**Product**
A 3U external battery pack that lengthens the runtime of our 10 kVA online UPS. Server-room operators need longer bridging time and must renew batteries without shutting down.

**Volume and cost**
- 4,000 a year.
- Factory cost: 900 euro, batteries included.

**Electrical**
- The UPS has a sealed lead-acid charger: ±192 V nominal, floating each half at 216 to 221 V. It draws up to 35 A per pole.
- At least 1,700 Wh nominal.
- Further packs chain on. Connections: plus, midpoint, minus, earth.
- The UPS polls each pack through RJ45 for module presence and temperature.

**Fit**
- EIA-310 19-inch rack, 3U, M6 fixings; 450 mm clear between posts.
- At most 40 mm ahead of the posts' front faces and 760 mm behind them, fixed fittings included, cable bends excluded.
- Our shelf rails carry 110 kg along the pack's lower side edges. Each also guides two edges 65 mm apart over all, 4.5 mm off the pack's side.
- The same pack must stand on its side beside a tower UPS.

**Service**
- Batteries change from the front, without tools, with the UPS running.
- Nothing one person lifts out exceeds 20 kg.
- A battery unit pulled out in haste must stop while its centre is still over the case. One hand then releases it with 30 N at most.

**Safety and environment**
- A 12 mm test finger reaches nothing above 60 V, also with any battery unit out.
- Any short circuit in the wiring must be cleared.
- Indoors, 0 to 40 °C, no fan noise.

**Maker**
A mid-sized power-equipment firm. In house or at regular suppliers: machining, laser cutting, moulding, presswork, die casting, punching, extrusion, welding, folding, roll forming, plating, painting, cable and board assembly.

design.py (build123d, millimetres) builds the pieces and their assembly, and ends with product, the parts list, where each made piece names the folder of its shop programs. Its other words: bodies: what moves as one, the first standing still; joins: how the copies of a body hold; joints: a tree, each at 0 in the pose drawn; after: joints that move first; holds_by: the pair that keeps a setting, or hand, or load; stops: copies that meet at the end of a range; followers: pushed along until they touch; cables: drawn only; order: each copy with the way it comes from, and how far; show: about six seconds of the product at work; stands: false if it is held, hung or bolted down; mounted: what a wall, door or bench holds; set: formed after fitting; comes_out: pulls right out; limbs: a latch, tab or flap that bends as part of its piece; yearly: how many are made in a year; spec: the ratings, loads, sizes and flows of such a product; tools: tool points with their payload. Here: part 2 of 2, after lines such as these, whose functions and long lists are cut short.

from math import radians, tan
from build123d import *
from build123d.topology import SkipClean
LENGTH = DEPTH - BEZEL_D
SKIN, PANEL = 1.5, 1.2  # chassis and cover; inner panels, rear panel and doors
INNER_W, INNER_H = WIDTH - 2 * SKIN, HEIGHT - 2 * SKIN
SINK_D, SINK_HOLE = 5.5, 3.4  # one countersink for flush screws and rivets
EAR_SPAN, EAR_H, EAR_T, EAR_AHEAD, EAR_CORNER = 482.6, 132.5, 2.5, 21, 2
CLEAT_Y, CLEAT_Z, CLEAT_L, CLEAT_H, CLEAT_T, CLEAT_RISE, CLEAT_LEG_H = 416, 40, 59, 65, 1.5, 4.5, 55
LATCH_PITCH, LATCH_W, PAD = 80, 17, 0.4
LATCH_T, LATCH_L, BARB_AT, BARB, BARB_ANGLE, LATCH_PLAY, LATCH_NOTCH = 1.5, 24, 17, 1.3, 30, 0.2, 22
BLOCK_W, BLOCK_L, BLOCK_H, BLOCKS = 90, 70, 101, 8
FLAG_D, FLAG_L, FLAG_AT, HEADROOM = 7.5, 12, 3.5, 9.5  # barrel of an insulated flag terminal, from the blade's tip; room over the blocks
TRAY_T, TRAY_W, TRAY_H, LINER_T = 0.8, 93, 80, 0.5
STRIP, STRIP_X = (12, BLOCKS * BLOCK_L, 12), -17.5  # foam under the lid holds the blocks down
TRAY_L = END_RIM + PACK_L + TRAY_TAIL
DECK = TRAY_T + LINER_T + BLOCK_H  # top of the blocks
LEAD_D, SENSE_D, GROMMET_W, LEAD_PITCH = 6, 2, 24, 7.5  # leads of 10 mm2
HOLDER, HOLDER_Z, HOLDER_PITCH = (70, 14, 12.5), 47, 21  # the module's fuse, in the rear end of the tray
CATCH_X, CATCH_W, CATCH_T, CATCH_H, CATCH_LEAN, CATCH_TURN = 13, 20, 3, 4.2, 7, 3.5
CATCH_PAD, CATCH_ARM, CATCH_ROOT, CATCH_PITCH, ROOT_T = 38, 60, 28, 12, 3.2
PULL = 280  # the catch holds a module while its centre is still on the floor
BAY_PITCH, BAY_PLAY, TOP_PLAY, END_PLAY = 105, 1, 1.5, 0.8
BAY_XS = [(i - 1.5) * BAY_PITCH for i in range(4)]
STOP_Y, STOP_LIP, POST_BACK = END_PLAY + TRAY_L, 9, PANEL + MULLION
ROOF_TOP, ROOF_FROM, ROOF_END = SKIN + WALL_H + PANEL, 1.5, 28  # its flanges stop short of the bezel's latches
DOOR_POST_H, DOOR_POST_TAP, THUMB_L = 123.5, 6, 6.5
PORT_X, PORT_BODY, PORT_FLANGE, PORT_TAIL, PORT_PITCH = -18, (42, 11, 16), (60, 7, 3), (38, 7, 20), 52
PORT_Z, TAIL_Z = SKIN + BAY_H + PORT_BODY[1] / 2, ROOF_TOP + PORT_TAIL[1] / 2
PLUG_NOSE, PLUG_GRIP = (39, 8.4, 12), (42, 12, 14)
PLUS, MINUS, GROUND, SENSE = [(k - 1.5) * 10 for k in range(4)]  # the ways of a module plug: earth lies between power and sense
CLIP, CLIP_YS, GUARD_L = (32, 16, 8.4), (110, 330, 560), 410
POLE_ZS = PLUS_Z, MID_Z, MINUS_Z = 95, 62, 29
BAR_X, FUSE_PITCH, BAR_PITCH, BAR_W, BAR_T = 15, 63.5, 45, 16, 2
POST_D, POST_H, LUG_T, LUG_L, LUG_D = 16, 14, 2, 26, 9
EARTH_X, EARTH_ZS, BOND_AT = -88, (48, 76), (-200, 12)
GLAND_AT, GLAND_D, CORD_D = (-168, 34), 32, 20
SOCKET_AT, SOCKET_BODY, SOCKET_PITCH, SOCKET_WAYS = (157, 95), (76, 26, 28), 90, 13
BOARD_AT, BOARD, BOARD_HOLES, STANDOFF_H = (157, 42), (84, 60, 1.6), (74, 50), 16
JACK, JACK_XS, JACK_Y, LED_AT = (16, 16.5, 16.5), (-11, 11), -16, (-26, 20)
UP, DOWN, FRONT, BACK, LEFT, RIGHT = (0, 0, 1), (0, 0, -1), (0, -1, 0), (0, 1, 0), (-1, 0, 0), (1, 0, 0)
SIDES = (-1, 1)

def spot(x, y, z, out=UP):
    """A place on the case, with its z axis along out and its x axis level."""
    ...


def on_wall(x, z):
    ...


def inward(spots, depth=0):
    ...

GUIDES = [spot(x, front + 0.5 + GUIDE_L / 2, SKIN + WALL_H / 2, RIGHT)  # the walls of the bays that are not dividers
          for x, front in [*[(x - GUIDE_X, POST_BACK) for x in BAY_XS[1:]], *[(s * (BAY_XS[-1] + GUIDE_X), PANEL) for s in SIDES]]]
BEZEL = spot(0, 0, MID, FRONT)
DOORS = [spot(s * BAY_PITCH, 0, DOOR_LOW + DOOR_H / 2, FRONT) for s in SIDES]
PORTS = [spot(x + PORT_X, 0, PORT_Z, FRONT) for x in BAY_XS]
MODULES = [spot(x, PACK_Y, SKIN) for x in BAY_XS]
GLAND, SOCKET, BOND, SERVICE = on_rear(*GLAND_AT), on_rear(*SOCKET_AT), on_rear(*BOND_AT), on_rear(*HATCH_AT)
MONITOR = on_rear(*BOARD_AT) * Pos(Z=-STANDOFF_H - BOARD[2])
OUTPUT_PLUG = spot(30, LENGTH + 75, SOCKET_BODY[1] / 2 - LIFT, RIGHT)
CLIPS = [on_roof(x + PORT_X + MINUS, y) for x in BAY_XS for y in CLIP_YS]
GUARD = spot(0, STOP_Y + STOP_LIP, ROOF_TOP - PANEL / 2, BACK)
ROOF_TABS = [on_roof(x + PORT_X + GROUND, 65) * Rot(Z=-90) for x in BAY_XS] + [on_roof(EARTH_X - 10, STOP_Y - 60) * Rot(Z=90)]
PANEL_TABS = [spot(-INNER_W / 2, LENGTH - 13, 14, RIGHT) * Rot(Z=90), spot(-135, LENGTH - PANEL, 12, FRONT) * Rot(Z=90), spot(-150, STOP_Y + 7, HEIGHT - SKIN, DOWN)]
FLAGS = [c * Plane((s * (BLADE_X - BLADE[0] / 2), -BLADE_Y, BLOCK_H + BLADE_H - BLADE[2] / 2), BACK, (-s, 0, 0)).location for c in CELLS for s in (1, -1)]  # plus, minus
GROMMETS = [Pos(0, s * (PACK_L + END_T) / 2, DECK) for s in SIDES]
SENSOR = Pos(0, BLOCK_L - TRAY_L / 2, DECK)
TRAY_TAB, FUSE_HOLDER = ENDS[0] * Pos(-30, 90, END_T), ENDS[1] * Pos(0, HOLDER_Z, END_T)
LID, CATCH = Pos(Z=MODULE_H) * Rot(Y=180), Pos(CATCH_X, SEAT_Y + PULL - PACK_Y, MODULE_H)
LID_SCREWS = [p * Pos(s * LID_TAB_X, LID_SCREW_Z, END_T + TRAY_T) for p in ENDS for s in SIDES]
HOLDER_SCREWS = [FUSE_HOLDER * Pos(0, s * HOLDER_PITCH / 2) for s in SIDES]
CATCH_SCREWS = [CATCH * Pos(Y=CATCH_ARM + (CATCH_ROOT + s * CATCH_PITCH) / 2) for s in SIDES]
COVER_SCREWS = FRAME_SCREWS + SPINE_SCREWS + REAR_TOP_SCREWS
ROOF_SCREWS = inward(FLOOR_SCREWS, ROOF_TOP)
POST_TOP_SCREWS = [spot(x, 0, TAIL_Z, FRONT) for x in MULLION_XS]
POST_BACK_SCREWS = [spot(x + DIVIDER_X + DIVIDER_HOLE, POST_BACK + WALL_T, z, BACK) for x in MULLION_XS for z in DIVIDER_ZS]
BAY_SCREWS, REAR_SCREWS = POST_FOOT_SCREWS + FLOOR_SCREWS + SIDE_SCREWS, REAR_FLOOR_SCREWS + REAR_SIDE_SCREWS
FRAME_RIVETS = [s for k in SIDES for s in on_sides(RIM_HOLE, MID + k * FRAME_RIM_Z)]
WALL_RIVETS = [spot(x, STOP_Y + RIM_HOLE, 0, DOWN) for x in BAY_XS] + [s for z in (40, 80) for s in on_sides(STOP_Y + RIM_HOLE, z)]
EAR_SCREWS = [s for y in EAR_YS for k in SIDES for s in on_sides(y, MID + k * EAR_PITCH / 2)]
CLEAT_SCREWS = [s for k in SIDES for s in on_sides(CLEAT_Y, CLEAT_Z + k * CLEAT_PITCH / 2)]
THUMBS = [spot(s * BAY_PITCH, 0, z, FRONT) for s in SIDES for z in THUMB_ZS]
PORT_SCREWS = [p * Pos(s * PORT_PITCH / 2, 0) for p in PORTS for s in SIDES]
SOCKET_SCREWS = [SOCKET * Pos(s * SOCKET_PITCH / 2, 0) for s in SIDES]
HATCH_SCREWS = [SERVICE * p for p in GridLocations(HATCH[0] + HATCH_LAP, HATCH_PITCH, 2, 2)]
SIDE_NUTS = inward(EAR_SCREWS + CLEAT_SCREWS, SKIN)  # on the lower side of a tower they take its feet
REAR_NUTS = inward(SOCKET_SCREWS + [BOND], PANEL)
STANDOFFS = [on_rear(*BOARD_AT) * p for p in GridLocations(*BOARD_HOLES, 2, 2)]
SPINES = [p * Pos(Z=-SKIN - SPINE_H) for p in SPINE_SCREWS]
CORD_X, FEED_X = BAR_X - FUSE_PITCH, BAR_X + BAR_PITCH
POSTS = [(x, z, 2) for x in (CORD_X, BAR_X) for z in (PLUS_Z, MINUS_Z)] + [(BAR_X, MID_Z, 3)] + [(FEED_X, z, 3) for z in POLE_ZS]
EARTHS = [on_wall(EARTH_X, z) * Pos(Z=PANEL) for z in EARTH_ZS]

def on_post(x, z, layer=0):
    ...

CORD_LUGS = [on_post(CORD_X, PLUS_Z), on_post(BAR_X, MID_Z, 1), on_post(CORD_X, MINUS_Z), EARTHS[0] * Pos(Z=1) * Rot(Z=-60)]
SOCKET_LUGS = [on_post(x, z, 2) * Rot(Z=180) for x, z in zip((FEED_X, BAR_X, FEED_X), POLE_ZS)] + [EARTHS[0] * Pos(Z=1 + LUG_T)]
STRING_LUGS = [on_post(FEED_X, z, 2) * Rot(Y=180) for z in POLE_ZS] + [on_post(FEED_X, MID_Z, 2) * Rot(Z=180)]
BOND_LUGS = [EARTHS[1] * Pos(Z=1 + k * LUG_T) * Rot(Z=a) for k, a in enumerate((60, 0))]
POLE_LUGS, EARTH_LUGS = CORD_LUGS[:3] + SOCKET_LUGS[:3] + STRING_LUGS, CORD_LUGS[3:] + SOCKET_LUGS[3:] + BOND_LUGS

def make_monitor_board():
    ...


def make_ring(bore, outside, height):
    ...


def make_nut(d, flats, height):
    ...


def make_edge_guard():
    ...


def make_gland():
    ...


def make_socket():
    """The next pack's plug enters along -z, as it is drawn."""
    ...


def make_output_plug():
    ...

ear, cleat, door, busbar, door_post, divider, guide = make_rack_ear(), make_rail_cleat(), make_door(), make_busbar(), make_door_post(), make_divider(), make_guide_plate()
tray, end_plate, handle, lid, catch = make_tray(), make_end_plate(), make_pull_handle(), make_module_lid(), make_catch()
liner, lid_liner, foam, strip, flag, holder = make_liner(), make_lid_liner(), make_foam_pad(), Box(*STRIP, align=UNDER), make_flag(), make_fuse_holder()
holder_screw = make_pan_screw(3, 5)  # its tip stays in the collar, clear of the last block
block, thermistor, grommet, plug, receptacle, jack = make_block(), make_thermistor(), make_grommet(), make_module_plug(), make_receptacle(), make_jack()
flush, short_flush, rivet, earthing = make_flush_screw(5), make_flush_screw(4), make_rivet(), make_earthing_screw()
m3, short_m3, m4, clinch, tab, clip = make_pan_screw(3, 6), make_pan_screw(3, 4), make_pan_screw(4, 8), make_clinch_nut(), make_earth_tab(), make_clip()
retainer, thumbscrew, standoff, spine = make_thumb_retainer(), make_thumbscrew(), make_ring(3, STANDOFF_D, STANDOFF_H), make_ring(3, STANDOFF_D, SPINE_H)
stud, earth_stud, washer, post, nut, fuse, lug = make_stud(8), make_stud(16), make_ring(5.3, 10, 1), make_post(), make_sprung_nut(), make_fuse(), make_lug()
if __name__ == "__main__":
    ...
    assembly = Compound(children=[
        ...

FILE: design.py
        *[m * p * flag for m in MODULES for p in FLAGS],  # Flag terminal
        *[m * SENSOR * thermistor for m in MODULES],  # Thermistor
        *[m * p * grommet for m in MODULES for p in GROMMETS],  # Grommet
        *[m * FUSE_HOLDER * holder for m in MODULES],  # Module fuse
        *[m * p * Pos(Z=3) * holder_screw for m in MODULES for p in HOLDER_SCREWS],  # Holder screw
        *[m * LID * lid for m in MODULES],  # Module lid
        *[m * Pos(Z=DECK + HEADROOM) * lid_liner for m in MODULES],  # Lid liner

        *[m * Pos(STRIP_X, 0, DECK + HEADROOM) * strip for m in MODULES],  # Foam strip
        *[m * CATCH * catch for m in MODULES],  # Catch
        *[m * p * short_m3 for m in MODULES for p in inward(CATCH_SCREWS, TRAY_T + ROOT_T)],  # Catch screw
        *[m * p * earthing for m in MODULES for p in LID_SCREWS],  # Lid screw
        *[p * plug for p in PORTS],  # Module plug
        *[p * receptacle for p in PORTS],  # Receptacle
        *[p * Pos(Z=PORT_FLANGE[2]) * m3 for p in PORT_SCREWS],  # Receptacle screw
        *[p * earthing for p in POST_BACK_SCREWS + POST_TOP_SCREWS],  # Frame screw
        *[p * earthing for p in ROOF_SCREWS],  # Roof screw
        *[p * spine for p in SPINES],  # Roof standoff
        *[p * clip for p in CLIPS],  # Cable clip
        GUARD * make_edge_guard(),  # Edge guard-1
        *[on_wall(x, z) * stud for x, z, _ in POSTS],  # Post stud
        *[on_wall(x, z) * Pos(Z=PANEL) * post for x, z, _ in POSTS],  # Terminal post
        *[on_post(BAR_X + BAR_PITCH / 2, z) * busbar for z in POLE_ZS],  # Busbar
        *[on_post(BAR_X - FUSE_PITCH / 2, z, 1) * fuse for z in (PLUS_Z, MINUS_Z)],  # Fuse
        *[p * lug for p in POLE_LUGS + EARTH_LUGS],  # Cable lug
        *[on_post(*p) * nut for p in POSTS],  # Terminal nut
        *[p * Pos(Z=-PANEL) * earth_stud for p in EARTHS],  # Earth stud
        *[p * washer for p in EARTHS],  # Earth washer
        *[p * Pos(Z=1 + 2 * LUG_T) * nut for p in EARTHS],  # Earth nut
        BOND * make_ring(4.3, 8, 1),  # Bonding washer-1
        BOND * Pos(Z=1) * m4,  # Bonding screw-1
        GLAND * make_gland(),  # Cable gland-1
        GLAND * Pos(Z=-PANEL - 6) * make_nut(GLAND_D, 41, 6),  # Gland nut-1
        OUTPUT_PLUG * make_output_plug(),  # Output plug-1
        SOCKET * make_socket(),  # Expansion socket-1
        *[p * Pos(Z=3) * m4 for p in SOCKET_SCREWS],  # Socket screw

        *[p * Pos(Z=PANEL) * earthing for p in HATCH_SCREWS],  # Hatch screw
        MONITOR * make_monitor_board(),  # Monitor board-1
        *[MONITOR * Pos(x, JACK_Y, BOARD[2]) * jack for x in JACK_XS],  # Data jack
        *[p * standoff for p in inward(STANDOFFS)],  # Standoff
        *[p * m3 for p in inward(STANDOFFS, STANDOFF_H + BOARD[2])],  # Board screw
        *[p * clinch for p in SIDE_NUTS + REAR_NUTS],  # Clinch nut
        *[p * rivet for p in FRAME_RIVETS + WALL_RIVETS],  # Rivet
        *[p * flush for p in BAY_SCREWS + REAR_SCREWS],  # Panel screw
        *[p * short_flush for p in COVER_SCREWS],  # Cover screw
        *[p * Pos(Z=EAR_T) * m4 for p in EAR_SCREWS],  # Ear screw
        *[p * Pos(Z=CLEAT_T) * m4 for p in CLEAT_SCREWS],  # Cleat screw
    ])


def copies(piece, count, first=1):
    return [f"{piece}-{i}" for i in range(first, first + count)]


def made(name, material, finish):
    return {name: {"folder": name.lower().replace(" ", "_"), "material": material, "finish": finish}}


def thread(d, pitch, start, end, male=True):
    return {"male": male, "d": d, "pitch": pitch, "from": [0, 0, start], "to": [0, 0, end]}


def bought(name, material, finish, grams, *threads):
    return {"bought": name, "material": material, "finish": finish, "grams": grams, **({"threads": threads} if threads else {})}


def at(place, x=0, y=0, z=0):
    return list((place * Pos(x, y, z)).position)


def via(body, place, point, way):
    """A point of a cable and its heading, both as place sees them."""
    return [body, at(place, *point), list(Vector(at(place, *way)) - place.position)]


def wire(d, colour, *through):
    return {"d": d, "finish": f"{colour} rubber", "through": list(through)}


def put(names, way=UP, travel=150):
    return {"put": names, "from": list(way), "travel": travel}


def screw_in(names, spots):
    """One step for the fasteners that face the same way."""
    ways = [tuple(round(v) for v in Plane(s).z_dir) for s in spots]
    return [put([n for n, w in zip(names, ways) if w == way], way, 20) for way in dict.fromkeys(ways)]


CORES = ("red", "white", "black", "green")  # plus, midpoint, minus, earth
WIRE_Z = ROOF_TOP + CLIP[2] / 2


def on_case(x, y, z, way):
    return ["case", at(spot(x, y, z)), way]


def module_wires(i):
    """From the plug's plus through the blocks to the fuse, and back to its minus; the thermistor's pair; the tray's earth."""
    body, m, high = f"module {i + 1}", MODULES[i], HEADROOM / 2
    front, rear, holder = m * GROMMETS[0], m * GROMMETS[1], m * FUSE_HOLDER

    def flag(k, end, way):
        """The front (-1) or rear (1) end of a terminal's barrel."""
        x, y, z = at(m * FLAGS[k], z=FLAG_AT)
        return [body, [x, y + end * FLAG_L / 2, z], way]

    def u_turn(k, end):
        x, y, z = flag(k, end, BACK)[1]
        return [flag(k, end, (0, end, 0)), [body, [x - 10.5, y + end * 10.5, z], LEFT], [body, [x - 21, y, z], (0, -end, 0)]]

    def to_fuse(s):
        return [via(body, rear, (s * LEAD_PITCH, 0, high), BACK), via(body, rear, (s * 13, 11, -5), (s, 0, -2)), via(body, holder, (-s * (HOLDER[0] / 2 - 6), HOLDER[1] / 2, 6.5), FRONT)]

    def to_plug(x, pole, sag):
        return [via(body, front, (x, -4, high), FRONT), via(body, front, (x, -24, high - 10), (0, -1, -2)), via(body, front, ((x + PORT_X + pole) / 2, -33, -sag), LEFT),
                via(f"plug {i + 1}", PORTS[i], (pole, PLUG_NOSE[1] / 2 - PLUG_GRIP[1], PORT_BODY[2] + PLUG_GRIP[2] / 2), BACK)]

    return [*[wire(LEAD_D, "yellow", flag(k, 1, BACK), flag(k + 1, -1, BACK)) for k in range(1, 2 * BLOCKS - 1, 2)],
            wire(LEAD_D, "black", *u_turn(0, 1), *to_plug(LEAD_PITCH, PLUS, 32)),
            wire(LEAD_D, "black", *u_turn(-1, -1), *to_fuse(1)),
            wire(LEAD_D, "black", *[[b, p, [-v for v in way]] for b, p, way in to_fuse(-1)[::-1]], *to_plug(-LEAD_PITCH, MINUS, 18)),
            wire(SENSE_D, "black", via(body, m * SENSOR, (0, -6, 1.5), FRONT), *to_plug(0, SENSE, 12)),
            wire(LEAD_D, "green", via(body, m * TRAY_TAB, (10, 0, 3.4), RIGHT), *to_plug(-14, GROUND, 25)[1:])]


def from_port(i, pole, way=BACK):
    return ["case", at(PORTS[i], pole, TAIL_Z - PORT_Z, -PORT_TAIL[2]), way]


def on_lane(i, lane, y, way=BACK):
    return on_case(BAY_XS[i] + PORT_X + lane, y, WIRE_Z, way)


def link(i):
    """From one module's minus to the next one's plus; it crosses behind the catch's slot."""
    turn = CLIP_YS[1] + 70
    return wire(LEAD_D, "yellow", from_port(i, MINUS), on_lane(i, MINUS, turn), on_lane(i, (MINUS + BAY_PITCH + PLUS) / 2, turn + 50, RIGHT), on_lane(i + 1, PLUS, turn, FRONT), from_port(i + 1, PLUS, FRONT))


def over_wall(i, pole, lane, y, drop):
    """From a receptacle through its clips, over the guarded wall, along it at y behind it, and down at x = drop."""
    x, y, z = BAY_XS[i] + PORT_X + lane, STOP_Y + y, ROOF_TOP - 4
    s = 1 if drop > x else -1
    return [from_port(i, pole), on_lane(i, lane, CLIP_YS[0] - 10), on_lane(i, lane, STOP_Y + STOP_LIP), on_case(x + 12 * s, y, z, (s, 0, 0)), on_case(drop - 8 * s, y, z, (s, 0, 0)), on_case(drop, y, z - 8, DOWN)]


def into(lug, way=LEFT):
    return via("case", lug, (LUG_L, 0, LUG_D / 2), way)


def on_tab(tab, way=LEFT):
    return via("case", tab, (10, 0, 3.4), way)


def string_lead(i, pole, colour, lug, y, drop):
    end = into(lug)
    return wire(LEAD_D, colour, *over_wall(i, pole, pole, y, drop), ["case", [drop - 10, *end[1][1:]], LEFT], end)


SOCKET_DETOURS = [[], [on_case(FEED_X, STOP_Y + 26, MID_Z + 16, LEFT)], [on_case(104, STOP_Y + 11, MID_Z, DOWN)],
                  [on_case(x, STOP_Y + 8, z, LEFT) for x, z in ((150, 84), (FEED_X, 45), (CORD_X, 45))] + [on_case(EARTH_X - LUG_L, STOP_Y + 22, MID_Z, LEFT)]]
BOND_DETOURS = [[], [on_case(GLAND_AT[0], STOP_Y + 24, 68, RIGHT)], [on_case(GLAND_AT[0] - 6, STOP_Y + 20, 112, UP)]]
harness = [
    *[link(i) for i in (0, 2)],  # two modules make a string
    string_lead(0, PLUS, "red", STRING_LUGS[0], 30, 98), string_lead(1, MINUS, "white", STRING_LUGS[3], 23, 104),
    string_lead(2, PLUS, "white", STRING_LUGS[1], 16, 100), string_lead(3, MINUS, "black", STRING_LUGS[2], 14, 108),
    *[wire(LEAD_D, "green", from_port(i, GROUND), on_tab(ROOF_TABS[i])) for i in range(4)],  # the trays' earths come to the roof, and from there to a stud
    wire(LEAD_D, "green", on_tab(ROOF_TABS[-1], RIGHT), on_case(EARTH_X - 10, STOP_Y + STOP_LIP, WIRE_Z, BACK), on_case(EARTH_X - 14, STOP_Y + 15, ROOF_TOP - 6, DOWN), into(BOND_LUGS[0])),
    *[wire(LEAD_D, "green", start, *detour, on_tab(tab))  # on to chassis, rear panel and cover
      for start, detour, tab in zip([into(BOND_LUGS[1], RIGHT), *[on_tab(t, RIGHT) for t in PANEL_TABS]], BOND_DETOURS, PANEL_TABS)],
    *[wire(SENSE_D, "grey", *over_wall(i, SENSE, GROUND, 11.5, BOARD_AT[0] + 4 * i + 8), via("case", MONITOR, (6 - 4 * i, BOARD[1] / 2 - 2, BOARD[2] + 2), FRONT)) for i in range(4)],
    *[wire(LEAD_D, colour, via("case", GLAND * p, (0, 0, -10), DOWN), on_case(GLAND_AT[0] + 24, STOP_Y + 19, z, RIGHT), into(lug))
      for colour, lug, p, z in zip(CORES, CORD_LUGS, PolarLocations(5, 4), (54, 45, 27, 36))],
    *[wire(LEAD_D, colour, via("case", SOCKET * p, (0, 0, 4 - SOCKET_BODY[2] / 2), DOWN), *detour, into(lug))
      for colour, lug, p, detour in zip(CORES, SOCKET_LUGS, GridLocations(SOCKET_WAYS, 0, 4, 1).locations[::-1], SOCKET_DETOURS)],
    wire(CORD_D, "black", via("case", GLAND, (0, 0, -10), UP), via("case", GLAND, (0, 0, 33), UP), on_case(GLAND_AT[0] - 20, LENGTH + 150, 20, BACK),  # 0.7 m reaches the next unit
         on_case(-90, LENGTH + 270, CORD_D / 2, RIGHT), on_case(110, LENGTH + 160, CORD_D / 2, FRONT), via("case", OUTPUT_PLUG, (0, 0, 0), DOWN)),
]


def module_copies(i):
    counts = {"Tray": 1, "End plate": 2, "Pull handle": 1, "Earth tab": 1, "Liner": 1, "Foam pad": 2, "Battery block": BLOCKS, "Flag terminal": 2 * BLOCKS, "Thermistor": 1, "Grommet": 2,
              "Module fuse": 1, "Holder screw": 2, "Module lid": 1, "Lid liner": 1, "Foam strip": 1, "Catch": 1, "Catch screw": 2, "Lid screw": 4}
    return {piece: copies(piece, n, i * n + 1) for piece, n in counts.items()}


def module_steps(i):
    c = module_copies(i)
    return {"group": f"module {i + 1}", "steps": [
        put(c["Tray"]), put(c["End plate"]), put(c["Pull handle"] + c["Earth tab"], FRONT), put(c["Liner"]), put(c["Foam pad"]),
        put(c["Battery block"][::2]), put(c["Battery block"][1::2]), *screw_in(c["Flag terminal"], FLAGS), put(c["Thermistor"] + c["Grommet"]),
        put(c["Module fuse"], BACK, 30), put(c["Holder screw"], BACK, 30),
        {"group": f"lid {i + 1}", "steps": [put(c["Module lid"]), put(c["Lid liner"], DOWN), put(c["Foam strip"] + c["Catch"], DOWN), put(c["Catch screw"], DOWN)]},
        put([f"@lid {i + 1}"]), *screw_in(c["Lid screw"], LID_SCREWS)]}


def module_joins(i):
    c = module_copies(i)
    return [*[[p, *c["Tray"], "weld"] for p in c["End plate"]], *[[p, c["End plate"][0], "weld"] for p in c["Pull handle"] + c["Earth tab"]],  # spot welds
            *[[flag, c["Battery block"][k // 2], "press"] for k, flag in enumerate(c["Flag terminal"])],
            *[[pad, p, "glue"] for pad, p in zip(c["Foam pad"], c["End plate"])], [*c["Thermistor"], c["Battery block"][0], "glue"],
            [*c["Liner"], *c["Tray"], "glue"], [*c["Lid liner"], *c["Module lid"], "glue"], [*c["Foam strip"], *c["Lid liner"], "glue"]]


def flush_screw(length):
    return bought(f"undercut flat head screw M3x{length}, serrated under the head, black zinc", "steel", "blackened steel", 0.3, thread(3, 0.5, 1.5 - SINK_D / 2, -length))


STEEL, ZINC = "steel DC01", "galvanised steel DX51D"
EARTHING = bought("pan head screw M3x6 with captive toothed washer, black zinc", "steel", "blackened steel", 0.7, thread(3, 0.5, 0, -5.5))
CAPTIVE = "captive panel thumbscrew M4 with toothed washer, knurled self-clinching retainer"
RIVETS, PANEL_SCREWS = copies("Rivet", len(FRAME_RIVETS + WALL_RIVETS)), copies("Panel screw", len(BAY_SCREWS + REAR_SCREWS))
LUGS, NUTS, TABS = copies("Cable lug", len(POLE_LUGS + EARTH_LUGS)), copies("Clinch nut", len(SIDE_NUTS + REAR_NUTS)), copies("Earth tab", len(PANEL_TABS + ROOF_TABS), 5)
SPRUNG_NUT = bought("hex nut M5 with captive conical spring washer", "steel", "zinc steel", 2, thread(5, 0.8, 1.2, 5.9, False))
LATCHES = [(s, k) for s in SIDES for k in SIDES]
BEZEL_OFF, DOOR_OFF, PLUG_OUT, UNDONE = TRAY_L + 110, TRAY_L + 60, 15, 8 * 360

product = {
    "name": "3U external battery pack, +-192 V",
    "yearly": 4000,
    "pieces": {
        **{k: v for n in ("Chassis", "Cover", "Rear panel", "Hatch", "Rack ear") for k, v in made(n, STEEL, "#2a2a2c paint").items()},
        **{k: v for n in ("Front frame", "Door", "Tray", "End plate", "Pull handle") for k, v in made(n, STEEL, "#060606 paint").items()},
        **{k: v for n in ("Divider", "Guide plate", "Roof", "Stop wall", "Module lid", "Rail cleat") for k, v in made(n, ZINC, "zinc steel").items()},
        **made("Bezel", "PC-ABS V0", "#2a2a2c plastic"), **made("Catch", "PA6-GF30 V0", "#c0281e plastic"),
        **made("Liner", "PC V0", "black plastic"), **made("Lid liner", "PC V0", "black plastic"), **made("Foam pad", "foam", "dark grey foam"),
        **made("Door post", "free-cutting steel 11SMnPb30", "zinc steel"), **made("Busbar", "copper", "tin"), **made("Monitor board", "FR4", "green plastic"),
        "Battery block": bought("sealed lead-acid battery 12 V 5 Ah, 90 x 70 x 106, blades 6.35", "ABS", "dark grey plastic", 2000),
        "Flag terminal": bought("fully insulated high-current flag receptacle 6.35 x 0.8, 42 A, for 10 mm2", "PA6 V0", "white plastic", 2),
        "Module fuse": bought("fuse 40 A 500 V DC, 10 x 38, in a closed holder with 10 mm2 leads", "PA6-GF30 V0", "black plastic", 25),
        "Foam strip": bought("self-adhesive flame-retardant foam tape 12 x 12", "foam", "dark grey foam", 10),
        "Thermistor": bought("NTC thermistor 10k, insulated, on leads", "epoxy", "black plastic", 1),
        "Grommet": bought("flat strain relief grommet for three leads", "rubber EPDM", "black rubber", 1),
        "Module plug": bought("touch-safe keyed DC plug 50 A 600 V with side latches, 2 poles for 10 mm2, leading earth and 2 sense pins", "PC V0", "black plastic", 25),
        "Receptacle": bought("touch-safe keyed low-profile DC panel receptacle 50 A 600 V, sprung contacts, 2 poles for 10 mm2, leading earth and 2 sense pins", "PC V0", "black plastic", 25),
        "Earth tab": bought("weld tab with 6.35 x 0.8 blade", "mild steel", "nickel", 1),
        "Cable clip": bought("self-adhesive flat cable clip 28 x 6", "PA6 V0", "white plastic", 2),
        "Edge guard": bought("clip-on edge protection strip for 1.2 sheet", "PA6 V0", "black plastic", 1),
        "Expansion socket": bought("touch-safe keyed DC panel socket 50 A 600 V, 3 poles and earth, M4 inserts for locking screws", "PC V0", "black plastic", 80),
        "Output plug": bought("touch-safe keyed DC cable plug 50 A 600 V, 3 poles and earth for 10 mm2, two captive M4 locking screws", "PC V0", "black plastic", 130),
        "Data jack": bought("RJ45 jack, vertical, through-hole", "PBT-GF30 V0", "black plastic", 3),
        "Fuse": bought("fuse 40 A 500 V DC, bolted tags 63.5 apart", "copper", "white plastic", 45),
        "Terminal post": bought("standoff insulator 16 x 14, M5 female and male, 600 V", "bakelite", "red plastic", 12, thread(5, 0.8, 0, 8.5, False), thread(5, 0.8, POST_H, POST_H + 13)),
        "Cable lug": bought("crimp cable lug 10 mm2, M5, insulated barrel", "copper", "tin", 5),
        "Cable gland": bought("cable gland M32 for 18 to 25 mm", "PA6 V0", "black plastic", 35, thread(GLAND_D, 1.5, 0, -10)),
        "Gland nut": bought("gland lock nut M32", "PA6 V0", "black plastic", 6, thread(GLAND_D, 1.5, 0, 6, False)),
        "Thumbscrew retainer": bought(CAPTIVE, "steel", "blackened steel", 3),
        "Thumbscrew": bought(CAPTIVE, "steel", "blackened steel", 7, thread(4, 0.7, 1, -THUMB_L)),
        "Rivet": {**bought("countersunk blind rivet 3.2 x 6, black", "steel", "blackened steel", 0.5), "set": True},
        "Earth washer": bought("toothed washer DIN 6798 M5", "steel", "zinc steel", 0.3),
        "Bonding washer": bought("toothed washer DIN 6798 M4", "steel", "zinc steel", 0.2),
        "Panel screw": flush_screw(5), "Cover screw": flush_screw(4),
        **{n: EARTHING for n in ("Lid screw", "Frame screw", "Roof screw", "Hatch screw")},
        **{n: {"bought": "ISO7045 M3x6", "finish": "blackened steel"} for n in ("Receptacle screw", "Board screw")},
        "Holder screw": {"bought": "ISO7045 M3x5", "finish": "blackened steel"},
        **{n: {"bought": "ISO7045 M4x8"} for n in ("Ear screw", "Cleat screw", "Socket screw", "Bonding screw")},
        "Terminal nut": SPRUNG_NUT, "Earth nut": SPRUNG_NUT, "Clinch nut": {"bought": "CLINCH M4"}, "Catch screw": {"bought": "ISO7045 M3x4"},
        "Post stud": {"bought": "STUD M5x8"}, "Earth stud": {"bought": "STUD M5x16"}, "Standoff": {"bought": "STANDOFF M3x16"}, "Roof standoff": {"bought": "STANDOFF M3x12"},
    },
    "bodies": {
        "case": ["Chassis-1"], "bezel": ["Bezel-1"],
        **{f"door {i + 1}": [f"Door-{i + 1}", *copies("Thumbscrew retainer", 2, 2 * i + 1)] for i in range(2)},
        **{f"thumbscrew {n}": [f"Thumbscrew-{n}"] for n in range(1, 5)},
        **{f"module {i + 1}": sum(module_copies(i).values(), []) for i in range(4)},
        **{f"plug {n}": [f"Module plug-{n}"] for n in range(1, 5)},
    },
    "joins": [
        *[j for i in range(4) for j in module_joins(i)],
        # blind rivets grip both sheets, but are upset only on the inner one
        *[[r, sheet, "stake"] for k, r in enumerate(RIVETS) for sheet in ("Chassis-1", "Front frame-1" if k < len(FRAME_RIVETS) else "Stop wall-1")],
        *[[s, "Stop wall-1", "press"] for s in copies("Post stud", len(POSTS)) + copies("Earth stud", 2)],
        *[[s, "Rear panel-1", "press"] for s in copies("Standoff", 4) + NUTS[len(SIDE_NUTS):]],
        *[[n, "Chassis-1", "press"] for n in NUTS[:len(SIDE_NUTS)]], *[[s, "Roof-1", "press"] for s in copies("Roof standoff", 2)],
        *[[t, sheet, "weld"] for t, sheet in zip(TABS, ["Chassis-1", "Rear panel-1", "Cover-1"] + ["Roof-1"] * len(ROOF_TABS))],  # spot welds
        *[[c, "Roof-1", "glue"] for c in copies("Cable clip", len(CLIPS))], ["Edge guard-1", "Stop wall-1", "clamp"],
        *[[f"Thumbscrew retainer-{k + 1}", f"Door-{k // 2 + 1}", "press"] for k in range(4)],
        *[[j, "Monitor board-1", "solder"] for j in copies("Data jack", 2)],
    ],
    "limbs": [
        *[{"name": f"latch {n + 1}", "of": "Bezel-1", "box": [[s * INNER_W / 2 - 4, k * LATCH_PITCH / 2 - LATCH_W, -LATCH_L - 1], [s * INNER_W / 2 + 4, k * LATCH_PITCH / 2 + LATCH_W, -0.5]],
           "at": at(BEZEL, s * (INNER_W / 2 - 1), k * LATCH_PITCH / 2, -0.5), "axis": [0, 0, s], "range": [0, 5]} for n, (s, k) in enumerate(LATCHES)],
        *[{"name": f"catch {n}", "of": f"Catch-{n}", "box": [[-CATCH_W, -CATCH_PAD - 1, -HEADROOM], [CATCH_W, CATCH_ARM - 1, HEADROOM]],
           "at": at(MODULES[n - 1] * CATCH, 0, CATCH_ARM - 1, -CATCH_T / 2), "axis": RIGHT, "range": [0, CATCH_TURN]} for n in range(1, 5)],
    ],

    "joints": [
        {"name": "bezel", "type": "slide", "on": "case", "moves": "bezel", "at": at(BEZEL), "axis": FRONT, "range": [0, BEZEL_OFF], "comes_out": True,
         "holds_by": ["Bezel-1", "Chassis-1"]},
        # a thumbscrew's thread runs in the door post
        *[{"name": f"thumbscrew {k + 1}", "type": "screw", "on": f"door {k // 2 + 1}", "moves": f"thumbscrew {k + 1}", "at": at(p), "axis": FRONT, "pitch": 0.7, "range": [0, UNDONE], "comes_out": True,
           "after": {"bezel": BEZEL_OFF}} for k, p in enumerate(THUMBS)],
        *[{"name": f"door {i + 1}", "type": "slide", "on": "case", "moves": f"door {i + 1}", "at": at(p), "axis": FRONT, "range": [0, DOOR_OFF], "comes_out": True,
           "after": {"bezel": BEZEL_OFF, **{f"{part} {2 * i + k}": v for part, v in (("thumbscrew", UNDONE), ("plug", PLUG_OUT)) for k in (1, 2)}}} for i, p in enumerate(DOORS)],
        *[{"name": f"plug {i + 1}", "type": "slide", "on": f"module {i + 1}", "moves": f"plug {i + 1}", "at": at(p), "axis": FRONT, "range": [0, PLUG_OUT], "comes_out": True,
           "after": {"bezel": BEZEL_OFF}, "holds_by": [f"Module plug-{i + 1}", f"Receptacle-{i + 1}"]} for i, p in enumerate(PORTS)],
        # a module runs freely until its catch meets its seat in the roof, and the catch is pressed only there
        *[{"name": f"module {i + 1}", "type": "slide", "on": "case", "moves": f"module {i + 1}", "at": at(p), "axis": FRONT, "range": [0, TRAY_L], "comes_out": True,
           "after": {"bezel": BEZEL_OFF, f"door {i // 2 + 1}": DOOR_OFF, f"plug {i + 1}": PLUG_OUT, f"catch {i + 1}": CATCH_TURN}} for i, p in enumerate(MODULES)],
    ],
    "stops": [{"joint": f"module {n}", "at": 0, "between": [f"Tray-{n}", "Stop wall-1"]} for n in range(1, 5)],
    "followers": [{"joint": f"latch {n}", "between": [f"latch {n}", "Chassis-1"], "toward": -1} for n in range(1, 5)],
    "cables": [w for i in range(4) for w in module_wires(i)] + harness,
    "order": [
        put(["Chassis-1"]), put(TABS[:1], RIGHT, 20), *screw_in(NUTS, SIDE_NUTS),
        {"group": "wall", "steps": [put(["Stop wall-1"]), put(copies("Post stud", 8) + copies("Earth stud", 2), FRONT, 20), put(copies("Terminal post", 8) + ["Edge guard-1"], BACK, 40)]},
        {"put": ["@wall"], "path": [[0, -10, 0], [0, 0, 150]]}, *screw_in(RIVETS[len(FRAME_RIVETS):], WALL_RIVETS),
        *[step for n in (1, 2, 3) for step in (
            {"group": f"divider {n}", "steps": [put([f"Divider-{n}"]), put([f"Door post-{n}"], FRONT, 20), put(copies("Frame screw", 2, 2 * n - 1), BACK, 20)]},
            {"put": [f"@divider {n}"], "path": [[0, -10, 0], [0, 0, 150]]})],
        put(copies("Guide plate", len(GUIDES))),
        {"group": "roof", "steps": [put(["Roof-1"]), put(TABS[3:]), put(copies("Roof standoff", 2), DOWN, 20), put(copies("Cable clip", len(CLIPS)))]},
        put(["@roof"]), *screw_in(PANEL_SCREWS, BAY_SCREWS), put(copies("Roof screw", len(ROOF_SCREWS))),
        {"group": "front", "steps": [put(["Front frame-1"]), put(copies("Receptacle", 4), FRONT, 40), put(copies("Receptacle screw", 8), FRONT, 30)]},
        put(["@front"], FRONT, 60), *screw_in(RIVETS, FRAME_RIVETS), put(copies("Frame screw", 3, 7), FRONT, 30),
        {"group": "monitor", "steps": [put(["Monitor board-1"]), put(copies("Data jack", 2), BACK, 30)]},
        {"group": "rear", "steps": [
            put(["Rear panel-1"]), put(TABS[1:2], FRONT, 20), put(NUTS[len(SIDE_NUTS):], FRONT, 20), put(copies("Standoff", 4) + ["Cable gland-1", "Expansion socket-1", "Bonding washer-1"], BACK, 50),
            put(copies("Socket screw", 2) + ["Bonding screw-1"], BACK, 30), put(["Gland nut-1"], FRONT, 40), put(["@monitor"], FRONT, 40), put(copies("Board screw", 4), FRONT, 20)]},
        put(["@rear"], BACK, 60), *screw_in(PANEL_SCREWS[len(BAY_SCREWS):], REAR_SCREWS),
        # the terminals are made through the hatch, lowest lug first
        put(copies("Busbar", 3) + copies("Earth washer", 2), BACK, 60),
        *[put([n], BACK, 60) for _, n in sorted((at(p, z=LUG_T / 2)[1], n) for p, n in zip(POLE_LUGS + EARTH_LUGS, LUGS))],
        put(copies("Fuse", 2), BACK, 60), put(copies("Terminal nut", 8) + copies("Earth nut", 2), BACK, 60),
        {"group": "cover", "steps": [put(["Cover-1"]), put(TABS[2:3], DOWN, 20)]}, put(["@cover"]), put(copies("Cover screw", len(COVER_SCREWS))),
        put(["Hatch-1"], BACK, 60), put(copies("Hatch screw", 4), BACK, 60), put(["Output plug-1"]),  # it is already crimped to the cord
        *[step for i in range(4) for step in (module_steps(i), put([f"@module {i + 1}"], FRONT, TRAY_L + 10))],
        *[step for i in range(2) for step in (
            {"group": f"door {i + 1}", "steps": [put([f"Door-{i + 1}"]), *[put([f"Thumbscrew retainer-{n}", f"Thumbscrew-{n}"], FRONT, 30) for n in (2 * i + 1, 2 * i + 2)]]},
            put([f"@door {i + 1}"], FRONT, 60))],
        put(copies("Module plug", 4), FRONT, 30),  # each is already crimped to its module's leads
        *[put([f"Rack ear-{k + 1}", f"Rail cleat-{k + 1}"], (s, 0, 0), 30) for k, s in enumerate(SIDES)],
        *screw_in(copies("Ear screw", 8) + copies("Cleat screw", 4), EAR_SCREWS + CLEAT_SCREWS),
        put(["Bezel-1"], FRONT, 80),
    ],
    "show": [
        {"move": {"bezel": PULL + 140}, "seconds": 1}, {"move": {"plug 1": PLUG_OUT, "plug 2": PLUG_OUT, "thumbscrew 1": UNDONE, "thumbscrew 2": UNDONE}, "seconds": 0.8},
        {"move": {"door 1": PULL + 70}, "seconds": 0.8}, {"move": {"module 1": PULL}, "seconds": 1.2}, {"move": {"catch 1": CATCH_TURN}, "seconds": 0.4},
        {"move": {"bezel": BEZEL_OFF, "door 1": DOOR_OFF, "module 1": TRAY_L - 90}, "seconds": 1.8},
    ],
    "stands": False, "mounted": copies("Rack ear", 2),  # the ears locate it; its weight lies on the rack's shelf rails
    "spec": {
        "size": [EAR_SPAN, None, EAR_H], "grams": 91000, "volts": 384, "watts": 10000,
        "mates": [["Rack ear-1", "rack 19 3U"], ["Data jack-1", "RJ45 jack"]],
        "swap": {"pull": FRONT, "grip": "Pull handle-1", "release": "catch 1", "tools": False, "undo": copies("Thumbscrew", 2)},
        "amps": {c: 35 for c in copies("Busbar", 3) + LUGS[:len(POLE_LUGS)]},
        "live": {**{c: 384 for c in copies("Busbar", 3) + copies("Fuse", 2) + copies("Terminal nut", 8) + LUGS[:len(POLE_LUGS)]},  # pole to pole; the midpoint lies half way
                 **{c: 192 for c in copies("Flag terminal", 8 * BLOCKS)}},
    },
}
